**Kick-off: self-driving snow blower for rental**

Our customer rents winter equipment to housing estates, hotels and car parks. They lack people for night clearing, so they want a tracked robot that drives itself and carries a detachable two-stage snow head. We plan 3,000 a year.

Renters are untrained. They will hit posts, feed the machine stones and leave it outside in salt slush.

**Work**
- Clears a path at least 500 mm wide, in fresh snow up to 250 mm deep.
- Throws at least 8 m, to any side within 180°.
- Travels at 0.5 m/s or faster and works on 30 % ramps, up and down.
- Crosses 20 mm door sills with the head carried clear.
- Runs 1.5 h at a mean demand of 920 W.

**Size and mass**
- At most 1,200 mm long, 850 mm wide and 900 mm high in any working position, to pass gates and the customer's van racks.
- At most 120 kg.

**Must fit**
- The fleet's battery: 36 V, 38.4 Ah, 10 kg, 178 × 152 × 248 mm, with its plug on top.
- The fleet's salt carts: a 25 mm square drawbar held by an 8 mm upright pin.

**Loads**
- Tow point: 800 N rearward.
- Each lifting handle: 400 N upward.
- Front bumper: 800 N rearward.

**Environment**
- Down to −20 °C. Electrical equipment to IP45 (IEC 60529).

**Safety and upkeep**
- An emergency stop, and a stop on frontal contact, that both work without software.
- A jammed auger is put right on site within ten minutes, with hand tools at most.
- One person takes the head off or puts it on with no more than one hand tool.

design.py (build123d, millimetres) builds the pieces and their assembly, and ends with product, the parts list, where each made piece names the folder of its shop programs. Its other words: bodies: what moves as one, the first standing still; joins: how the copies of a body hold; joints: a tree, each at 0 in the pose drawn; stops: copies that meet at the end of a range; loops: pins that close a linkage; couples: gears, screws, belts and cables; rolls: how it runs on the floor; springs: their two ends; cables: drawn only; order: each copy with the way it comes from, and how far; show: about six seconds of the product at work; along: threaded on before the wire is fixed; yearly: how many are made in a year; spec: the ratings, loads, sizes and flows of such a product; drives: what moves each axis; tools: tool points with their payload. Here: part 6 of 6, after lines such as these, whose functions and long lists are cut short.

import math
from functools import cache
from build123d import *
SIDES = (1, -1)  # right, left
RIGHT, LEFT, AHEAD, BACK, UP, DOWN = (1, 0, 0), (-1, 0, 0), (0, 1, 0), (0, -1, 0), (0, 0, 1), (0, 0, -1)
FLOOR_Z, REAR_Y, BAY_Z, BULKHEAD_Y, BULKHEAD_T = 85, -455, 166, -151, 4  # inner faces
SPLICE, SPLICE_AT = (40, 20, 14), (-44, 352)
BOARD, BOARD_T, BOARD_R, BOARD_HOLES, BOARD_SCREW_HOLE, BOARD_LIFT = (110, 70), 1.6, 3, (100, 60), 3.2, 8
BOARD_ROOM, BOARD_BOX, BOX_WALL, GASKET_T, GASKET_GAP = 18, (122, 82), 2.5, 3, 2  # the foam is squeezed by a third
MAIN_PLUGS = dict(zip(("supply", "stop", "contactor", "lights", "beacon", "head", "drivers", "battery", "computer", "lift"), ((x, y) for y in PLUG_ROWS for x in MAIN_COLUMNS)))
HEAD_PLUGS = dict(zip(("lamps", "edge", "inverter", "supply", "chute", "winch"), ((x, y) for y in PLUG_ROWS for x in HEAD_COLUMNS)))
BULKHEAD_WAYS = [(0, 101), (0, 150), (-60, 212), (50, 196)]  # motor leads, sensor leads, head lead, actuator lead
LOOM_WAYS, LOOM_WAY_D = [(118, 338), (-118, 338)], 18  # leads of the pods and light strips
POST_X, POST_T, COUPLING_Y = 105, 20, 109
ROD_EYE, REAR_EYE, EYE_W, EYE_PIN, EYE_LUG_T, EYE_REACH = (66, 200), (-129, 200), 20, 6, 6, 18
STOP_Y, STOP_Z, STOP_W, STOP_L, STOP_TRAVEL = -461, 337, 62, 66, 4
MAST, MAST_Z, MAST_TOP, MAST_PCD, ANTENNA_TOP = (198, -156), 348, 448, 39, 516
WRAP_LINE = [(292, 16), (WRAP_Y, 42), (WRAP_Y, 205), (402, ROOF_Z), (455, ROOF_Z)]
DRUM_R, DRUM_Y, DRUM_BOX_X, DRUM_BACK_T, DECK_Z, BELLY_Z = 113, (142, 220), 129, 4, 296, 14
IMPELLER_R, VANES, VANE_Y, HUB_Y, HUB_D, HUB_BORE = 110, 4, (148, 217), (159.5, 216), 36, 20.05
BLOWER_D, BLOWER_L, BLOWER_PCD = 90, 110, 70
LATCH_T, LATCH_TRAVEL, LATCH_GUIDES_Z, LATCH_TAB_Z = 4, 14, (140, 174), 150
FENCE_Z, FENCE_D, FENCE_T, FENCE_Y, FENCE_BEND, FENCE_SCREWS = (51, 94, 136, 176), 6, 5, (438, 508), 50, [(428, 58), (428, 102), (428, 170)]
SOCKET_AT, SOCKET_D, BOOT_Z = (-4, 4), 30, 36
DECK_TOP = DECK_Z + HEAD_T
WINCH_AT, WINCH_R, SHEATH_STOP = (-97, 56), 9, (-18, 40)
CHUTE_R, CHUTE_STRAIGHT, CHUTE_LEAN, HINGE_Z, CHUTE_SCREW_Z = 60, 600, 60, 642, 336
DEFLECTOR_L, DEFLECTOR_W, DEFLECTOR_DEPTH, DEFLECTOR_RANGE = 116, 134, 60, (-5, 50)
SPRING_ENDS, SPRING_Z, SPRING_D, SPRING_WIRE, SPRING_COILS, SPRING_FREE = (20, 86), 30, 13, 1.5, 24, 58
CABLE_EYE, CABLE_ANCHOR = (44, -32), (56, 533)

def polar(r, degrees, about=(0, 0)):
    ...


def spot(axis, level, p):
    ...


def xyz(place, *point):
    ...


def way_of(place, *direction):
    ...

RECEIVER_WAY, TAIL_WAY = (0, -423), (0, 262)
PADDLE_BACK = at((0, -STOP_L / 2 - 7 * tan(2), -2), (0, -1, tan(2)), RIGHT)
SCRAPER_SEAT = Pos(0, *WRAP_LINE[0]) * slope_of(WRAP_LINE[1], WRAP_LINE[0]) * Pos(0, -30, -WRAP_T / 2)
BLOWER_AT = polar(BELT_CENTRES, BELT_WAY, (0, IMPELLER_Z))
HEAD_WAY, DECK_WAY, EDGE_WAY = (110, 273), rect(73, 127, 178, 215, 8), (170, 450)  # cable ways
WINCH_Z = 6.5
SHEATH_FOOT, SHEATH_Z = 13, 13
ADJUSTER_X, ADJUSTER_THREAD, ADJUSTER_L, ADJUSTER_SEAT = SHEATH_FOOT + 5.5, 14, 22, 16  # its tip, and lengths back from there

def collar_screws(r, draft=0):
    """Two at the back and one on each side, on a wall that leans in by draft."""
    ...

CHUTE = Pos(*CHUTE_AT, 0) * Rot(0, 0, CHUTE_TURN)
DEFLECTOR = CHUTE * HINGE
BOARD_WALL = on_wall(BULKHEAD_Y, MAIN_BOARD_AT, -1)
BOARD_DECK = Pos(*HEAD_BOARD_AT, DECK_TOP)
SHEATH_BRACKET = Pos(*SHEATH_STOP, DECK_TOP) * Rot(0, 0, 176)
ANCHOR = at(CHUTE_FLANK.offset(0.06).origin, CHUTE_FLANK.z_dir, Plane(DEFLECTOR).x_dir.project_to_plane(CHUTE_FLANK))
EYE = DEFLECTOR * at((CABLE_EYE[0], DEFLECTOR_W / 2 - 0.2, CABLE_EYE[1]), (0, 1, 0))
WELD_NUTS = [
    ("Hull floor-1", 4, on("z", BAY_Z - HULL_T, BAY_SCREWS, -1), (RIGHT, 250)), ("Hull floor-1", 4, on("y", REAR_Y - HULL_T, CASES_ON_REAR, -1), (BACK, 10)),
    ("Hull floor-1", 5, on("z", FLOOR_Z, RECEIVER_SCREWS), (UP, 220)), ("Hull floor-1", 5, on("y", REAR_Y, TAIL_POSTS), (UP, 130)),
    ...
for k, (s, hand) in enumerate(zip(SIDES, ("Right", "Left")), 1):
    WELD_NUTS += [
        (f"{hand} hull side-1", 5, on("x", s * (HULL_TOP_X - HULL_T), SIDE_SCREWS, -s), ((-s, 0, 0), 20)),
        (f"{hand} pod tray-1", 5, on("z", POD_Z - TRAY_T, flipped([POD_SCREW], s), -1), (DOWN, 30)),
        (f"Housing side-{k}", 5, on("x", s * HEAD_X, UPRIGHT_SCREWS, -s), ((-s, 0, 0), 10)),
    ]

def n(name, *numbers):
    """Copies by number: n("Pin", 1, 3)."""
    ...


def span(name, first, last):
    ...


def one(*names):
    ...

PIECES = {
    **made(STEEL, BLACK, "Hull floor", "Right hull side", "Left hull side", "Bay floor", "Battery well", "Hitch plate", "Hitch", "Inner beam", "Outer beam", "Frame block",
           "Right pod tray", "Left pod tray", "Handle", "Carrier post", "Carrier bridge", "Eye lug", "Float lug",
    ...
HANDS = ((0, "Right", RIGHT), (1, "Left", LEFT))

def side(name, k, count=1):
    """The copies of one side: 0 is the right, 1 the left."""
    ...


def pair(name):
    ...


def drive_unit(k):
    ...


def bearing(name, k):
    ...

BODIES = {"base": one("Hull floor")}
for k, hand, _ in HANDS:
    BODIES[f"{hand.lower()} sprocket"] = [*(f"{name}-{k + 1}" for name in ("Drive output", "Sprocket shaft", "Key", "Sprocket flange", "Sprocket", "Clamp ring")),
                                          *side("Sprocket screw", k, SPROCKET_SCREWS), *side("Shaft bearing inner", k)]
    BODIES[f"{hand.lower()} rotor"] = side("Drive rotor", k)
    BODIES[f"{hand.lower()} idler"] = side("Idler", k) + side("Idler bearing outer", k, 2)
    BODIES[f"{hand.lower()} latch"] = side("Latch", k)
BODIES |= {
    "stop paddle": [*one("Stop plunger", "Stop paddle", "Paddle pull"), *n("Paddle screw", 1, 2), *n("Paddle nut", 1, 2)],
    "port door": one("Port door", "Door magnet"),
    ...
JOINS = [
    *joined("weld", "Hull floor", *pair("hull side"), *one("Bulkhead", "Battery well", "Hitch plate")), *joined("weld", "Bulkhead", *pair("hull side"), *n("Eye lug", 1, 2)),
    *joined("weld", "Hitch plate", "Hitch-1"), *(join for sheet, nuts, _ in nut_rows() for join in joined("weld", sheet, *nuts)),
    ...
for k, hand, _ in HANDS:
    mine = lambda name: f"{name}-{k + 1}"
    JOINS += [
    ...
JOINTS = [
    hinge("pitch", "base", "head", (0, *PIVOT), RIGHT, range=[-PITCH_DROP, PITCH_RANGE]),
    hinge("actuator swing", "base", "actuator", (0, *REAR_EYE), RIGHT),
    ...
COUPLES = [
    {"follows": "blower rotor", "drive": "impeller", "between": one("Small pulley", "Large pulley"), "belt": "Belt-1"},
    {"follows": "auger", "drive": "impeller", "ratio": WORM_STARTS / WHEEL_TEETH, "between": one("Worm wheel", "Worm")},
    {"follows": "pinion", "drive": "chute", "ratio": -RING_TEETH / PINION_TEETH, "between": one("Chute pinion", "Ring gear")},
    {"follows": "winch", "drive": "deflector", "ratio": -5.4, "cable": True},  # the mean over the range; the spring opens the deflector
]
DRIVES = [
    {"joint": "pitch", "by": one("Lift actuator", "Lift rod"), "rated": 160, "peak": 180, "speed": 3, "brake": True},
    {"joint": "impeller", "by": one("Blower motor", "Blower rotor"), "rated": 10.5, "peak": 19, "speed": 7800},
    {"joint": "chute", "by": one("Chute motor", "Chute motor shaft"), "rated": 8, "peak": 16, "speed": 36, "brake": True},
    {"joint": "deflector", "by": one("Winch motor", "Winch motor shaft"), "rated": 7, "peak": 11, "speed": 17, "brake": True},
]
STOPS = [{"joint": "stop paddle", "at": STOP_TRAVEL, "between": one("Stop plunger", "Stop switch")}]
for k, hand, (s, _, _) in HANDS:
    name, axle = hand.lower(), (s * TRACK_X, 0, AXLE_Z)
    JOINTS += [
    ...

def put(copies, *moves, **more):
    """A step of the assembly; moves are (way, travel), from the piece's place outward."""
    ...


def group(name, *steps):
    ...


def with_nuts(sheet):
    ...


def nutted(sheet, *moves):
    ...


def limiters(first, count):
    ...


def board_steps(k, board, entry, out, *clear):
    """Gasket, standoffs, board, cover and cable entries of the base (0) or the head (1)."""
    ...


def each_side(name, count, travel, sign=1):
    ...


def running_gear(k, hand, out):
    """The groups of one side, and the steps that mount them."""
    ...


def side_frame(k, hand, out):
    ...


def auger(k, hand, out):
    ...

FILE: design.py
GEAR, FRAMES = [running_gear(*hand) for hand in HANDS], [side_frame(*hand) for hand in HANDS]
OUT_OF_HULL = (UP, 320)
BASE = [
    nutted("Hull floor-1"), nutted("Right hull side-1", (RIGHT, 30)), nutted("Left hull side-1", (LEFT, 30)), put("Bulkhead-1", OUT_OF_HULL), put(n("Eye lug", 1, 2), (UP, 220)),
    put("Battery well-1", OUT_OF_HULL), put("Hitch plate-1", (BACK, 20)), nutted("Hitch-1", (BACK, 20)), *each_side("Inner beam", 1, 30), *each_side("Frame block", 2, 20),
    *(put(drive_unit(k), ([-v for v in out], 4), (BACK, 50), (UP, 330)) for k, _, out in HANDS), *each_side("Reducer screw", 4, 150),
    put(span("Grommet", 1, 4), (BACK, 20), OUT_OF_HULL), put("Tail grommet-1", (BACK, 90)), put("Small cable bush-1", (LEFT, 20), (UP, 140)), put("Small cable bush-2", OUT_OF_HULL),
    put(n("Loom bush", 1, 2), (BACK, 20), (UP, 80)),
    put([*n("Track driver", 1, 2), "Computer-1"], (BACK, 10), OUT_OF_HULL), put(span("Bulkhead screw", 1, 6), (BACK, 50), OUT_OF_HULL),
    *board_steps(0, "Main board-1", "Main cable entry", (BACK, 40), (UP, 170)), put("Lamp splice-1", (BACK, 20), (UP, 80)),
    put(one("Converter", "Contactor", "Fuse box"), (AHEAD, 10), (UP, 220)), put(span("Case screw", 1, 6), (AHEAD, 50), (UP, 200)),
    put("Charging receiver-1", (DOWN, 40)), put(span("Receiver screw", 1, 4), (DOWN, 50)),
    put("Bay floor-1", (AHEAD, 260)), put(n("Bay screw", 1, 2), (UP, 240)), put(n("Bulkhead screw", 7, 8), (AHEAD, 270)),
    put("@carrier", (AHEAD, 80)), *each_side("Pivot screw", 1, 160), put(one("Lift actuator", "Lift rod"), (UP, 230)),
    put(n("Clevis pin", 1, 2), (LEFT, 45), (UP, 210)), put(n("E-clip", 1, 2), (UP, 210)),
    *GEAR[0][1], *GEAR[1][1],
    put(["Battery heater-1", *n("Battery pad", 1, 2), *n("Clamp rod", 1, 2)], OUT_OF_HULL), put("Battery-1", OUT_OF_HULL), put("@clamp", (UP, 80)), put(n("Clamp nut", 1, 2), (UP, 80)), put("Battery plug-1", (UP, 80)),
    put("@rear shell", (UP, 170)), put("@front shell", (UP, 170)), put("Battery cover-1", (UP, 110)), *each_side("Cover screw", 1, 150),
    *FRAMES[0][1], *FRAMES[1][1], put("Whip antenna-1", (UP, 230)), put("Whip nut-1", (DOWN, 40), (RIGHT, 130)),
    put(span("Tail standoff", 1, 5), (BACK, 90)), put("@fascia", (BACK, 140)), put("@tail panel", (BACK, 50)), put(span("Tail screw", 1, 4), (BACK, 20)),
    put("@door", (BACK, 20)), put("Hitch pin-1", (DOWN, 170)),
]
GROUPS = [
    *map(with_nuts, dict.fromkeys(row[0] for row in WELD_NUTS)),
    *(group(f"adjuster {k + 1}", put(side("Cable adjuster", k)), *(put(nut, (way_of(stop, 1, 0, 0), 20)) for nut in side("Adjuster nut", k, 2))) for k, stop in enumerate((SHEATH_BRACKET, ANCHOR))),
    *GEAR[0][0], *GEAR[1][0], *FRAMES[0][0], *FRAMES[1][0],
    group("carrier", put("Carrier bridge-1"), *each_side("Carrier post", 1, 20), put(n("Float lug", 1, 2), (BACK, 30)), *each_side("Flanged bush", 1, 30), put(span("Coupling pin", 1, 4), (AHEAD, 30)),
          put(n("Link sleeve", 1, 2), (UP, 40)), *(put(f"Sleeve screw-{k + 1}", ([-v for v in out], 35), (UP, 30)) for k, _, out in HANDS), put("Cross shaft-1", (RIGHT, 270)), *each_side("Pivot spacer", 1, 20)),
    group("front shell", put("Front shell-1"), *limiters(1, 2), put(["@Right strip"], (UP, 60)), put(["@Left strip"], (UP, 60)), put("Beacon LEDs-1", (UP, 30)), put("Beacon lens-1", (UP, 30))),
    group("clamp", put("Battery clamp-1"), put("Battery pad-3", (DOWN, 20))),
    group("paddle", put("Stop paddle-1"), put("Paddle pull-1", (DOWN, 30)), put(n("Paddle screw", 1, 2), (way_of(PADDLE_BACK, 0, 0, 1), 20)), put(n("Paddle nut", 1, 2), (way_of(PADDLE_BACK, 0, 0, -1), 70))),
    group("rear shell", put("Rear shell-1"), *limiters(5, 2), put(one("Stop switch", "Stop plunger"), (UP, 70)), put("Panel nut-1", (DOWN, 90)), put("@paddle", (UP, 50))),
    group("fascia", put("Tail fascia-1"), put("@Right tail lamp", (BACK, 110)), put("@Left tail lamp", (BACK, 110))),
    group("tail panel", put("Tail panel-1"), put([*one("Stereo camera", "Work light", "Power button"), *n("Power socket", 1, 2)], (BACK, 50)), put([*n("Panel nut", 2, 3), "Button nut-1"], (AHEAD, 30))),
    group("door", put("Port door-1"), put("Door magnet-1", (AHEAD, 20))),
    group("base", *BASE),
    group("impeller housing", put("Bearing housing-3"), put(bearing("Shaft", 3), (BACK, 20))),
    *(auger(*hand) for hand in HANDS),
    group("impeller", put("Impeller hub-1"), put(span("Impeller vane", 1, VANES), (AHEAD, 80)), put("Impeller disc-1", (BACK, 20))),
    *(group(f"{hand} case", put(f"{hand} gear case-1"), put(f"Wheel bush-{k + 1}", ([-v for v in out], 40)), put(f"Auger seal-{k + 1}", (out, 20)),
            put(("Fill plug-1", "Vent plug-1")[k], (out, 20)), *[put(n("Case dowel", 1, 2), (LEFT, 20))] * (k == 0)) for k, hand, out in HANDS),
    group("worm shaft", put("Impeller shaft-1"), put("Worm seal-1", (AHEAD, 120)), put("Flanged bush-3", (AHEAD, 110)), put("Thrust bearing-1", (AHEAD, 90)), put("Worm-1", (AHEAD, 90)), put("Worm pin-1", (RIGHT, 40)), put("Flanged bush-4", (AHEAD, 30)),
          put("@impeller", (BACK, 120)), put("Hub pin-1", (RIGHT, 140)), put("Shaft spacer-2", (BACK, 60))),
    group("rotors", put("Auger shaft-1"), put("Key-3", (UP, 20)), put("Worm wheel-1", (RIGHT, 320)), put("@worm shaft", (UP, 160)), put("@Right case", (RIGHT, 310)), put("@Left case", (LEFT, 310)),
          nutted("Gear case stay-1", (RIGHT, 310)), put(span("Gear case screw", 1, 6), (RIGHT, 320)), put(span("Gear case nut", 1, 6), (LEFT, 320)),
          put("@Right auger", (RIGHT, 270)), put("@Left auger", (LEFT, 270)), put(n("Shear pin", 1, 2), (UP, 230)), put("Cotter-1", (RIGHT, 25), (DOWN, 90)), put("Cotter-2", (LEFT, 25), (DOWN, 90)), *each_side("End bush", 1, 30)),
    group("fence", put("Fence strip-1"), put(span("Fence rod", 1, len(FENCE_Z)), (LEFT, 30)), put("Fence strip-2", (LEFT, 20))),
    group("coupling", put("Coupling plate-1"), put("Cable bush-1", (AHEAD, 20)), put(n("Latch", 1, 2), (AHEAD, 20)), put(span("Latch washer", 1, 4), (AHEAD, 20)), put(span("Latch screw", 1, 4), (AHEAD, 20)),
          put(one("Blower motor", "Blower rotor"), (BACK, 40)), put("Blower washer-2", (AHEAD, 40)), put("Blower screw-2", (AHEAD, 40)),
          put("Small pulley-1", (AHEAD, 30)), put("Pulley set screw-1", (RIGHT, 80))),
    *(group(f"{hand} brow lamp", put(f"{hand} brow lens-1"), put(f"Lamp LEDs-{k + 3}", (BACK, 20))) for k, hand, _ in HANDS),
    group("hood", put("Hood-1"), *limiters(9, 2), put("@Right brow lamp", (AHEAD, 20)), put("@Left brow lamp", (AHEAD, 20)), put("Camera nose-1", (AHEAD, 20)), put(n("Nose screw", 1, 2), (BACK, 20), (DOWN, 200)), put("Stereo camera-2", (AHEAD, 30))),
    group("bumper", put("Bumper rail-1"), put("Safety edge-1", (AHEAD, 220)), put(n("Bumper cap", 1, 2), (BACK, 30)), *each_side("Rivet nut", 2, 30, -1), put(n("Rivet nut", 5, 6), (BACK, 190)),
          put("Bumper guard-1", (DOWN, 50)), put(n("Guard screw", 1, 2), (BACK, 190)), put(n("Bumper upright", 1, 2), (DOWN, 50)), *each_side("Upright sleeve", 2, 30, -1),
          *each_side("Rail washer", 2, 20, -1), *each_side("Rail screw", 2, 40, -1)),
    group("ring", put("Ring gear-1"), put(span("Ring insert", 1, 6), (UP, 20))),
    group("deflector", put("Deflector-1"), put("Cable eye screw-1", (way_of(EYE, 0, 0, -1), 30), (way_of(DEFLECTOR, 0, 0, -1), 60)), put("Cable eye-1", (way_of(EYE, 0, 0, 1), 20)), put("Cable eye nut-1", (way_of(EYE, 0, 0, 1), 20)),
          put(one("Fixed hinge leaf", "Moving hinge leaf"), (way_of(DEFLECTOR, 0, 0, 1), 20)), put("Spring anchor-1", (way_of(DEFLECTOR, 0, 0, 1), 20)),
          put(span("Hinge screw", 3, 5), (way_of(DEFLECTOR, 0, 0, -1), 80)), put(span("Hinge nut", 3, 5), (way_of(DEFLECTOR, 0, 0, 1), 50))),
    group("chute", put("Chute-1"), put("Chute trim-1", (way_of(CHUTE, -1, 0, 0), 80)), put("Chute collar-1", (DOWN, 50)),
          *(step for j, way in enumerate((way_of(CHUTE * place, 0, 0, 1) for place in collar_screws(CHUTE_R)), 1)
            for step in (put(f"Collar screw-{j}", ([-v for v in way], 25), (DOWN, 45)), put(f"Collar nut-{j}", (way, 30)))),
          put("Sheath stop-2", (way_of(ANCHOR, 0, 0, 1), 30)), put("Hinge screw-6", (way_of(ANCHOR, 0, 0, -1), 20), (way_of(CHUTE, 1, 0, 0), 120)), put("Hinge nut-6", (way_of(ANCHOR, 0, 0, 1), 40)),
          put("@adjuster 2", (way_of(ANCHOR, 0, 0, 1), 50)), put("@deflector", (way_of(DEFLECTOR, 0, 0, 1), 90)), put("Spring bracket-1", (way_of(DEFLECTOR, 0, 0, 1), 50)), put(n("Hinge screw", 1, 2), (way_of(DEFLECTOR, 0, 0, -1), 130)),
          put(n("Hinge nut", 1, 2), (way_of(DEFLECTOR, 0, 0, 1), 50)), put("Deflector spring-1", (way_of(DEFLECTOR, 0, 0, 1), 30))),
]
HEAD = [
    nutted("Housing wrap-1"), nutted("Housing side-1", (RIGHT, 20)), nutted("Housing side-2", (LEFT, 20)), put("Drum face-1", (BACK, 20)), put(n("Drum side", 1, 2), (BACK, 180)), put(one("Drum"), (BACK, 130)), put("Outlet wall-1", (UP, 70)),
    put(one("Rear ramp", "Front ramp"), (UP, 120)), nutted("Drum back-1", (BACK, 50)), put("Belt guard-1", (BACK, 30)), nutted("Deck-1", (UP, 60)), put("Belly plate-1", (DOWN, 20)),
    put(n("Parking runner", 1, 2), (DOWN, 20)), put("Cable bush-2", (BACK, 170)), put("Deck bush-1", (UP, 60)),
    put("Scraper-1", (way_of(SCRAPER_SEAT, 0, 0, -1), 40)), put(span("Scraper screw", 1, 4), (way_of(SCRAPER_SEAT, 0, 0, 1), 30), (AHEAD, 200)), put(span("Scraper nut", 1, 4), (way_of(SCRAPER_SEAT, 0, 0, -1), 40)),
    put("@impeller housing", (AHEAD, 330)), put(span("Housing screw", 9, 12), (AHEAD, 330)), put("@rotors", (AHEAD, 350)), put(n("Stay screw", 1, 2), (UP, 110)), *each_side("End bush screw", 3, 20),
    put("Shaft spacer-1", (BACK, 170)), put("Pulley key-1", (RIGHT, 30), (BACK, 170)), put("Large pulley-1", (BACK, 170)), put("Pulley washer-1", (BACK, 150)), put("Pulley screw-1", (BACK, 160)),
    put(span("Coupling standoff", 1, 4), (BACK, 180)),
    put("@fence", (AHEAD, 60)), *each_side("Side trim", 1, 20), *each_side("Fence screw", 3, 20),
    *(step for _, hand, out in HANDS for step in (put(f"{hand} skid-1", (out, 20)), put(f"{hand} side insert-1", (out, 30)))), *each_side("Skid washer", 2, 30), *each_side("Skid screw", 2, 30),
    *(put(side("Skid nut", k, 2), ([-v for v in out], 12), (DOWN, 40)) for k, _, out in HANDS),
    put(pair("cheek"), (BACK, 290)), put(span("Cheek screw", 1, 4), (BACK, 260)),
    put("@coupling", (BACK, 14), (DOWN, 6), (BACK, 160)), put(span("Coupling screw", 1, 4), (BACK, 170)),
    put("Belt-1", in_place="wound"),  # endless: it hangs on the small pulley, and is slipped onto the large one through the hatch
    put(n("Blower washer", 1, 3), (AHEAD, 350)), put(n("Blower screw", 1, 3), (AHEAD, 370)),  # the motor is drawn up to tension the belt, and screwed tight
    put("Pulley cover-1", (BACK, 150)), put(span("Pulley cover screw", 1, 3), (BACK, 150)),
    put(one("Chute motor", "Chute motor shaft"), (DOWN, 320)), put(one("Winch motor", "Winch motor shaft"), (DOWN, 320)), put(span("Gear motor screw", 1, 8), (UP, 60)),
    put(one("Slide ring", "Winch drum", "Sheath stop", "Head socket", "Blower inverter", "Edge monitor"), (UP, 120)), put(["Sheath stop screw-1", "Cable nipple-1", *span("Case screw", 7, 10)], (UP, 120)),
    put("@adjuster 1", (UP, 80)), put("Socket nut-1", (DOWN, 330)),
    put("@ring", (UP, 70)), put("Chute pinion-1", (UP, 70)), put("Ring retainer-1", (UP, 70)), put(span("Retainer screw", 1, 4), (UP, 80)),
    *board_steps(1, "Head board-1", "Head cable entry", (UP, 110)), put([*n("Controller standoff", 1, 2), *n("Motor cover standoff", 1, 2)], (UP, 110)),
    put("Motor cover-1", (UP, 140)), put("Motor cover screw-2", (UP, 60)), put("Deck cover-1", (UP, 120)), put(span("Deck cover screw", 1, 4), (UP, 120)),
    put("@hood", (UP, 240)), put("Controller cover-1", (UP, 110)), put(n("Tool clip", 1, 2), (UP, 20)), put(n("Clip screw", 1, 2), (UP, 70)), put("Clean-out tool-1", (UP, 70)),
    put("@bumper", (AHEAD, 200)), *each_side("Upright screw", 4, 80), *(put(side("Upright nut", k, 2), ([-v for v in out], 20), (UP, 80)) for k, _, out in HANDS), *each_side("Upright cap", 1, 60),
    put("Plume diverter-1", (UP, 160)), put(n("Chute bolt", 5, 6), (UP, 160)), put("@chute", (UP, 160)), put(span("Chute bolt", 1, 4), (UP, 450)),
    put("@base", (BACK, 200), aside={copy: [0, 0, LATCH_TRAVEL] for copy in n("Latch", 1, 2)}),
    put("Head plug-1", (UP, 450)), put("Plug cover-1", (UP, 400)), put("Motor cover screw-1", (UP, 400)),
]


def lead(d, finish, body, *points):
    """A cable through points; a name among them is the body that carries those after it."""
    stops = []
    for point in points:
        if isinstance(point, str):
            body = point
        else:
            stops.append((body, Vector(*point)))
    legs = [(b - a).normalized() for (_, a), (_, b) in zip(stops, stops[1:])]
    ways = [(a + b).normalized() for a, b in zip(legs[:1] + legs, legs + legs[-1:])]
    return {"d": d, "finish": finish, "through": [[name, [round(v, 1) for v in point], [round(v, 2) for v in way]] for (name, point), way in zip(stops, ways)]}


def plug(seat, where):
    """The points by which a cable leaves a board's connector."""
    return [xyz(seat, *where, BOARD_LIFT + BOARD_T + up) for up in (0, BOARD_ROOM + 2, BOARD_ROOM + 6)]


def main(name):
    return plug(BOARD_WALL, MAIN_PLUGS[name])


def head(name):
    return plug(BOARD_DECK, HEAD_PLUGS[name])


def to_head(dx, dz, *slack):
    """Through the bulkhead, round the loop of slack and into the plug's boot."""
    (x, z), boot = BULKHEAD_WAYS[2], (SOCKET_AT[0] - dx, DECK_TOP + BOOT_Z - dz)
    return [(x + dx, BULKHEAD_Y - 16, z + dz), (x + dx, BULKHEAD_Y + 8, z + dz), *slack, "head", *((boot[0], SOCKET_AT[1] - out, boot[1]) for out in (50, 32, 22))]


def from_socket(dx, dy):
    return [(SOCKET_AT[0] + dx, SOCKET_AT[1] + dy, DECK_TOP - down) for down in (16, 20)]


def from_blower(degrees):
    return [spot("y", COUPLING_Y - BLOWER_L + 6, polar(BLOWER_D / 2 + out, degrees, BLOWER_AT)) for out in (0, 3)]


def through_head(dx, dz, lane, *rise):
    """Bundled through the coupling plate and the drum's back, up through the deck, and side by side under the deck cover."""
    x, z = HEAD_WAY
    return [*((x + dx, y, z + dz) for y in (COUPLING_Y - 24, COUPLING_Y, DRUM_Y[0] - 8, DRUM_Y[0] + 8)), *rise, *((lane, y, DECK_TOP + 5) for y in (246, 268, 288))]


CABLE_END = xyz(DEFLECTOR, CABLE_EYE[0] - 5.2, DEFLECTOR_W / 2 + 1.8, CABLE_EYE[1] - 1.9)
POWER, SIGNAL = "#b3261e rubber", "black rubber"
SEAT_X = ADJUSTER_X - ADJUSTER_SEAT
SHEATH = [xyz(SHEATH_BRACKET, SEAT_X, 0, SHEATH_Z), xyz(SHEATH_BRACKET, -5, 0, SHEATH_Z), (3, 41, 329), (2, 45, 372), (-14, 84, 420), "chute", xyz(CHUTE, -84, -20, 470), xyz(CHUTE, -62, 60, 470),
          xyz(ANCHOR, -50, 0, SHEATH_Z + 6), xyz(ANCHOR, -10, 0, SHEATH_Z), xyz(ANCHOR, SEAT_X, 0, SHEATH_Z)]
WRAPPED = [(*polar(WINCH_R - 0.4 * (a == 0), a, WINCH_AT), DECK_Z + WINCH_Z + 3.5) for a in range(0, 271, 30)]

# Rails. The battery's and the blower's leads are single silicone cores; each other power lead is a thin-wall twin with both poles. The returns meet on the bars in the fuse box
# and the contactor; the frame carries no current. Ties hold the leads every 100 mm
#   The power button switches the battery's output at its protection board: off, nothing is live and nothing drains the cells.
#   36 V, 75 A, 140 A peak, 2 x 16 mm2: battery - main fuse 125 A - contactor.
#   36 V from the contactor: two track drivers (15 A, 30 A peak, fuse 30 A, 2.5 mm2) and, through the head plug, the blower inverter (45 A, 80 A peak, fuse 80 A, 2 x 10 mm2).
#   36 V on branch fuses: charging receiver and the two power sockets (20 A, 2.5 mm2), converter (10 A, 1.5 mm2), battery heater (3 A, 0.35 mm2).
#   24 V, 10 A, 1 mm2: converter - main board (fuse 8 A) - computer and, through the head plug, the head board (fuse 3 A). The boards make their own 3.3 V, the computer the cameras' 5 V.
# Loads
#   Track motors (3 x 2.5 mm2), their Hall sensors and brakes: each on its track driver, by two leads through the bulkhead; the drivers take orders over CAN.
#   Blower motor (3 x 6 mm2) and Hall sensors: the inverter, on CAN from the head board.
#   Lift actuator and potentiometer: H-bridge on the main board. Chute motor with encoder, winch motor with potentiometer and end switches: two H-bridges on the head board.
#   Stop switch: in series with the contactor's coil and the 24 V of the lift and the head; the brakes close when the drivers lose their supply.
#   Safety edge: the edge monitor, whose relay is in series with the contactor's coil too. A touch, or a cut, shorted or pulled lead, stops tracks and blower without any processor;
#   the lift keeps its supply, and frees the edge. With no head on, a cap on the head plug closes this loop
#   Brow lamps: head board. Beacon, battery thermistor and, through the lamp splice, the lights: main board.
#   Cameras and antennas: computer; the front camera has its supply and its video on one coaxial lead through the head plug.
CABLES = [
    # Battery to fuse box, and on to the contactor
    lead(8.2, POWER, "base", (-69, -294, 347), (-75, -294, 347), (-106, -300, 336), (-114, -325, 290), (-101, -384, 199), (-86, -427, 150), (-50, -445, 135), (-22, -446, 160),
         (-20, -446, 183), (-20, -446, 189)),
    lead(8.2, POWER, "base", (-69, -283, 347), (-75, -283, 347), (-111, -288, 333), (-114, -314, 285), (-105, -375, 190), (-89, -418, 140), (-48, -434, 125), (-20, -434, 158),
         (-20, -434, 183), (-20, -434, 189)),
    lead(8.2, POWER, "base", (-22, -445, 227), (-22, -445, 231), (-31, -445, 252), (-50, -445, 261), (-54, -445, 261)),
    lead(8.2, POWER, "base", (-22, -433, 227), (-22, -433, 231), (-31, -433, 252), (-50, -433, 261), (-54, -433, 261)),
    # Contactor to the track drivers
    lead(7.5, POWER, "base", (-90, -428, 218.5), (-90, -428, 213), (-102, -412, 182), (-119, -370, 165), (-119, -300, 150), (-108, -240, 145), (-96, -190, 145), (-96, -183, 145)),
    lead(7.5, POWER, "base", (-78, -426, 218.5), (-78, -426, 213), (-66, -421, 182), (-20, -419, 170), (70, -424, 172), (112, -400, 176), (116, -290, 165), (104, -230, 146),
         (96, -190, 145), (96, -183, 145)),
    # To the head plug, with a loop of slack in the nose bay
    lead(6.5, POWER, "base", (-90, -432, 270.5), (-90, -432, 275), (-100, -418, 298), (-118, -380, 290), (-124, -321, 238), (-104, -239, 206),
         *to_head(-4, -2, (-84, -117, 222), (-110, -118, 264), (-87, -133, 312))),
    lead(6.5, POWER, "base", (-78, -432, 270.5), (-78, -432, 275), (-92, -422, 303), (-122, -384, 300), (-122, -316, 250), (-94, -240, 201),
         *to_head(3, -3.5, (-79, -109, 213), (-99, -113, 264), (-92, -111, 308))),
    lead(4.5, SIGNAL, "base", *main("head"), (-97, -202, 243), (-80, -203, 219), *to_head(-2, 5, (-82, -126, 228), (-100, -126, 262), (-85, -130, 306))),
    lead(3, SIGNAL, "base", (34, -168, 232), (30, -168, 232), (-10, -184, 226), (-46, -186, 218), *to_head(4, 3, (-76, -124, 226), (-92, -122, 264), (-80, -124, 302))),
    # Branches of the fuse box
    lead(7.5, POWER, "base", (*RECEIVER_WAY, 82), (*RECEIVER_WAY, 92), (0, -434, 140), (0, -438, 183), (0, -438, 189)),
    lead(2.5, POWER, "base", (80, -370, 88.5), (83, -372, 88.5), (86, -385, 88), (86, -396, 88.5), (90, -409, 89), (98, -422, 96), (90, -436, 130), (26, -438, 166), (18, -438, 184),
         (18, -438, 189)),
    lead(6, POWER, "base", (30, -438, 196), (35, -438, 196), (51, -438, 202), (58, -438, 214), (58, -438, 218.5)),
    # Main board and computer
    lead(5, POWER, "base", (90, -440, 270.5), (90, -440, 275), (98, -426, 296), (114, -390, 302), (112, -256, 324), (70, -226, 328), (-56, -219, 323), (-94, -201, 315),
         *main("supply")[::-1]),
    lead(3, SIGNAL, "base", *main("contactor"), (-67, -207, 301), (-92, -248, 298), (-99, -397, 272), (-87, -410, 264), (-67, -415, 282), (-63, -425, 283), (-64, -432, 274),
         (-64, -432, 270.5)),
    lead(4.5, SIGNAL, "base", *main("stop"), (-83, -208, 312), (-98, -249, 313), (-98, -401, 316), (-70, -430, 314), (-30, -458, 312), (-15, STOP_Y, 312), (-11, STOP_Y, 312)),
    lead(3, SIGNAL, "base", *main("battery"), (-62, -210, 274), (-46, -236, 335), (-40, -266, 347), (-40, -274, 347)),
    lead(4, SIGNAL, "base", *main("computer"), (-28, -204, 256), (-2, -198, 260), (28, -178, 276), (34, -178, 276)),
    lead(4, SIGNAL, "base", *main("drivers"), (-84, -202, 236), (-94, -180, 190), (-94, -170, 164), (-94, -170, 158)),
    lead(4, SIGNAL, "base", (-30, -168, 158), (-30, -168, 162), (-16, -168, 180), (16, -168, 180), (30, -168, 162), (30, -168, 158)),
    lead(5, SIGNAL, "base", *main("lift"), (-12, -208, 236), (30, -204, 204), (50, -166, 196), (50, -140, 196), "actuator", (50, -115, 197)),
    lead(2, SIGNAL, "base", *main("beacon"), (-20, -198, 322), (0, -206, 370), (0, -207, 390), (0, -206, 394), (0, -200, 397)),
    lead(3, SIGNAL, "base", (110, -191, 292), (110, -197, 292), (93, -270, 290), (96, -401, 284), (61, -421, 280), (9, -431, 270), (2.5, -450, 268), (2.5, -464, 268), (5, -490, 264),
         (8, -506, 262), (8, -512, 262)),
    lead(2.5, SIGNAL, "base", (116, -191, 270), (116, -197, 270), (121, -400, 279), (124, -426, 279), (140, -432, 279), (148, -432, 279), (166, -412, 276), (166, -386, 274),
         (166, -376, 285), (166, -376, 288)),
    # Power button to the battery's enable input
    lead(3, SIGNAL, "base", (-56, -274, 347), (-56, -270, 347), (-76, -253, 342), (-95, -270, 326), (-96, -399, 325), (-56, -425, 300), (-9, -433, 272), (-2.5, -450, 268),
         (-2.5, -464, 268), (-36, -479, 243), (-54, -472, 196), (-54, -488, 178), (-54, -493, 178)),
    # Lights
    lead(3, SIGNAL, "base", *main("lights"), (-44, -200, 317), (-43, -186, 349), (-44, -169, 352), (-44, -165, 352)),
    lead(3, SIGNAL, "base", (-56, -165, 352), (-56, -169, 352), (-74, -210, 330), (-99, -246, 270), (-94, -398, 248), (-84, -413, 246), (-29, -417, 249), (-2, -431, 251), (0, -450, 255.5),
         (0, -464, 255.5), (0, -492, 234), (0, -512, 226), (0, -517, 226)),
    # Head socket to the inverter, the head board and the front camera
    lead(6.5, POWER, "head", *from_socket(-5, -4), (9, -1, 257), (72, 37, 252), *through_head(-7, 1.5, 78, (88, 191, 294), (77, 214, 306)), (78, 310, 304)),
    lead(6.5, POWER, "head", *from_socket(-5, 5), (9, 18, 256), (76, 39, 245), *through_head(-4.5, -5.5, 85, (93, 197, 291), (84, 215, 304)), (85, 310, 304)),
    lead(4.5, SIGNAL, "head", *from_socket(5, -4), (16, -1, 262), (78, 19, 238), (104, 33, 256), *through_head(4, 3.5, 112, (114, 191, 295), (112, 214, 309)), (112, 312, 311),
         (107, 323, 339), (40, 330, 348), (-70, 330, 356), (-94, 320, 346), *head("supply")[::-1]),
    lead(3, SIGNAL, "head", *from_socket(5, 5), (15, 12, 264), (70, 30, 237), (121, 54, 250), *through_head(7.5, -4.5, 124, (121, 198, 293), (124, 214, 306)), (124, 330, 321),
         (60, 420, 356), (0, 470, 357), (0, 481, 357)),
    # Inverter to the blower motor: three phases and the Hall sensors
    lead(5.3, POWER, "head", *from_blower(-90), (79, 17, 251), *through_head(-3, 7, 91, (96, 188, 296), (91, 213, 307)), (91, 310, 304)),
    lead(5.3, POWER, "head", *from_blower(-78), (89, 19, 252), *through_head(-0.5, 0, 97, (101, 194, 294), (97, 214, 305)), (97, 310, 304)),
    lead(5.3, POWER, "head", *from_blower(-66), (100, 16, 250), *through_head(2, -7, 103, (106, 200, 292), (103, 214, 305)), (103, 310, 304)),
    lead(3, SIGNAL, "head", *from_blower(-48), (116, 22, 266), *through_head(2.5, 8, 107.5, (109, 186, 295), (108, 214, 306)), (106, 299, 310), (104, 304, 314), (102, 310, 318)),
    # Head board
    lead(3.5, SIGNAL, "head", (-55, -24, 279), (-55, -28, 279), (-46, -44, 264), (-19, -9, 252), (50, 39, 233), (114, 56, 248),
         *through_head(4.5, -2, 116.5, (115, 198, 293), (116, 215, 303)), (117, 318, 316), (104, 332, 338), (30, 338, 346), (-44, 326, 350), (-64, 318, 342), *head("chute")[::-1]),
    lead(3.5, SIGNAL, "head", (-97, -36, 279), (-97, -40, 279), (-86, -56, 266), (-30, 4, 250), (46, 49, 239), (114, 54, 252),
         *through_head(8, 0.5, 120.5, (120, 192, 294), (120, 213, 307)), (121, 323, 309), (108, 340, 338), (40, 344, 340), (-18, 326, 346), (-33, 318, 341), *head("winch")[::-1]),
    lead(3, SIGNAL, "head", *head("inverter"), (-26, 366, 346), (10, 363, 346), (20, 362, 335), (20, 362, 331)),
    lead(4, SIGNAL, "head", *head("edge"), (-65, 378, 348), (-60, 412, 348), (-58, 424, 334), (-58, 424, 329)),
    lead(4, SIGNAL, "head", (-22, 428, 329), (-22, 428, 333), (-5, 431, 350), (110, 444, 346), (160, 448, 363), (*EDGE_WAY, 386), (*EDGE_WAY, 396), (170, 466, 412), (170, 506, 407),
         (170, 516, 418), (170, 516, 421)),
    lead(2, SIGNAL, "head", *head("lamps"), (-102, 382, 348), (-140, 440, 355), (-172, 463, 355), (-172, 469, 355)),
    lead(2, SIGNAL, "head", (-150, 469, 355), (-150, 464, 355), (-130, 452, 348), (0, 458, 338), (130, 456, 344), (150, 464, 355), (150, 469, 355)),
    # The deflector's Bowden cable and its sheath
    lead(1.5, "steel", "winch", *WRAPPED, "head", (-80, 45.6, 307), (-44, 41.8, 312), *SHEATH, xyz(ANCHOR, ADJUSTER_X + 6, 0, SHEATH_Z), "deflector", CABLE_END),
    lead(5, SIGNAL, "head", *SHEATH),
]
for s in SIDES:  # track motor and its sensors, side camera, antenna, light strip, side lamp, tail lamp, power socket
    mirrored = lambda *points: [(s * x, y, z) for x, y, z in points]
    loom = lambda dx, dz: mirrored((LOOM_WAYS[0][0] + dx, BULKHEAD_Y - 8, LOOM_WAYS[0][1] + dz), (LOOM_WAYS[0][0] + dx, BULKHEAD_Y + 6, LOOM_WAYS[0][1] + dz))
    from_computer = lambda x, *across: [(x, -180, 304), (x, -180, 310), *across * (s < 0)]
    from_splice = lambda dz: [(SPLICE_AT[0] + s * (SPLICE[0] / 2 + out), BULKHEAD_Y - SPLICE[2] / 2, SPLICE_AT[1] + dz) for out in (0, 4)]
    CABLES += [
        lead(8, POWER, "base", *mirrored((62, -183, 112), (62, -188, 112), (53, -212, 111), (28, -220, 108), (8, -204, 103), (4.5, -166, 101), (4.5, -140, 101), (7, -108, 110), (50, -54, 115), (50, -45, 115))),
        lead(4, SIGNAL, "base", *mirrored((36, -183, 148), (36, -187, 148), (23, -200, 150), (6, -192, 153), (3, -156, 150), (3, -140, 150), (10, -80, 126), (14, -42, 115), (14, -36, 115))),
        lead(3, SIGNAL, "base", *from_computer(84 + 8 * s, (28, -190, 345), (-92, -184, 324)), *loom(-3, -3),
             *mirrored((128, -133, 326), (144, -131, 319), (152, -131, 319), (168, -113, 315), (186, -86, 308), (202, -81, 306.2), (207, -81, 306.2))),
        lead(2.5, SIGNAL, "base", *from_computer(76 + 24 * s, (16, -180, 330), (-98, -190, 336)), *loom(3, -2),
             *mirrored((131, -137, 329), (144, -135, 324), (152, -135, 324), (186, -150, 324), (*MAST, 342), (*MAST, 352), (*MAST, MAST_TOP - 12))),
        lead(2, SIGNAL, "base", *from_splice(4), *mirrored((92, -172, 352)), *loom(2, 4), *mirrored((128, -110, 356), (139, -80, 366), (141, -68, 369))),
        lead(2.5, SIGNAL, "base", *from_splice(-4), *mirrored((92, -174, 346)), *loom(-3, 3),
             *mirrored((126, -128, 332), (144, -129, 324), (152, -129, 324), (172, -131, 318), (200, -122, 309), (217, -120, 306.6), (222.3, -120, 306.6))),
        lead(2, SIGNAL, "base", *mirrored((24, -517, 226), (24, -513, 226), (50, -494, 244), (120, -470, 262), (146, -461, 276), (159, -463.3, 280))),
        lead(7.5, POWER, "base", *mirrored((6, -431, 227), (6, -431, 232), (6, -437, 252), (4, -452, 261.5), (4, -460, 261.5), (6, -484, 253), (26, -494, 214), (46, -468, 176), (53, -472, 156), (54, -489, 146), (54, -493, 146))),
    ]

product = {
    "name": "Tracked robotic snow blower",
    "yearly": 3000,
    "pieces": PIECES,
    "bodies": BODIES,
    "joins": JOINS,
    "joints": JOINTS,
    "stops": STOPS,
    # The rod's pin is taken at the rear end of its slots, where it lies whenever the head hangs on it
    "loops": [{"between": ["lift rod", "head"], "at": [0, *ROD_EYE], "axis": list(RIGHT)}],
    "couples": COUPLES,
    # The wheels run inside the tracks, and these on the ground
    "rolls": {"along": list(AHEAD), "wheels": [["right track", "Sprocket-1"], ["left track", "Sprocket-2"], ["right idler", "Idler-1"], ["left idler", "Idler-2"]], "driven_by": "right track"},
    "springs": [{"copy": "Deflector spring-1", "from": ["chute", xyz(DEFLECTOR, SPRING_ENDS[0], 0, SPRING_Z)], "to": ["deflector", xyz(DEFLECTOR, SPRING_ENDS[1], 0, SPRING_Z)]}],
    "cables": CABLES,
    "drives": DRIVES,
    "tools": [{"on": "Scraper-1", "at": [0, *WRAP_LINE[0]], "payload_kg": 5}],  # the fresh snow that fills the housing
    "order": GROUPS + HEAD,
    "show": [
        {"move": {"pitch": 12}, "seconds": 1},
        {"move": {"pitch": 0, "chute": 85}, "seconds": 1},
        {"light": True, "seconds": 0.3},
        {"move": {"right track": 216, "left track": 216, "impeller": 3600, "chute": 170, "deflector": 40}, "seconds": 2.5, "steady": True},
        {"move": {"right track": 432, "left track": 432, "impeller": 7200, "chute": 0, "deflector": 0}, "seconds": 2.5, "steady": True},
    ],
    "spec": {"size": [1067, 729, 742], "grams": 103500, "volts": 36, "watts": 920, "ip": 45, "run_hours": 1.5, "hot": {"Battery heater-1": 40},
             "loads": [{"on": "Hitch-1", "newtons": 800, "way": list(BACK)}, {"on": "Handle-1", "newtons": 400, "way": list(UP)}, {"on": "Bumper rail-1", "newtons": 800, "way": list(BACK)}]},
}
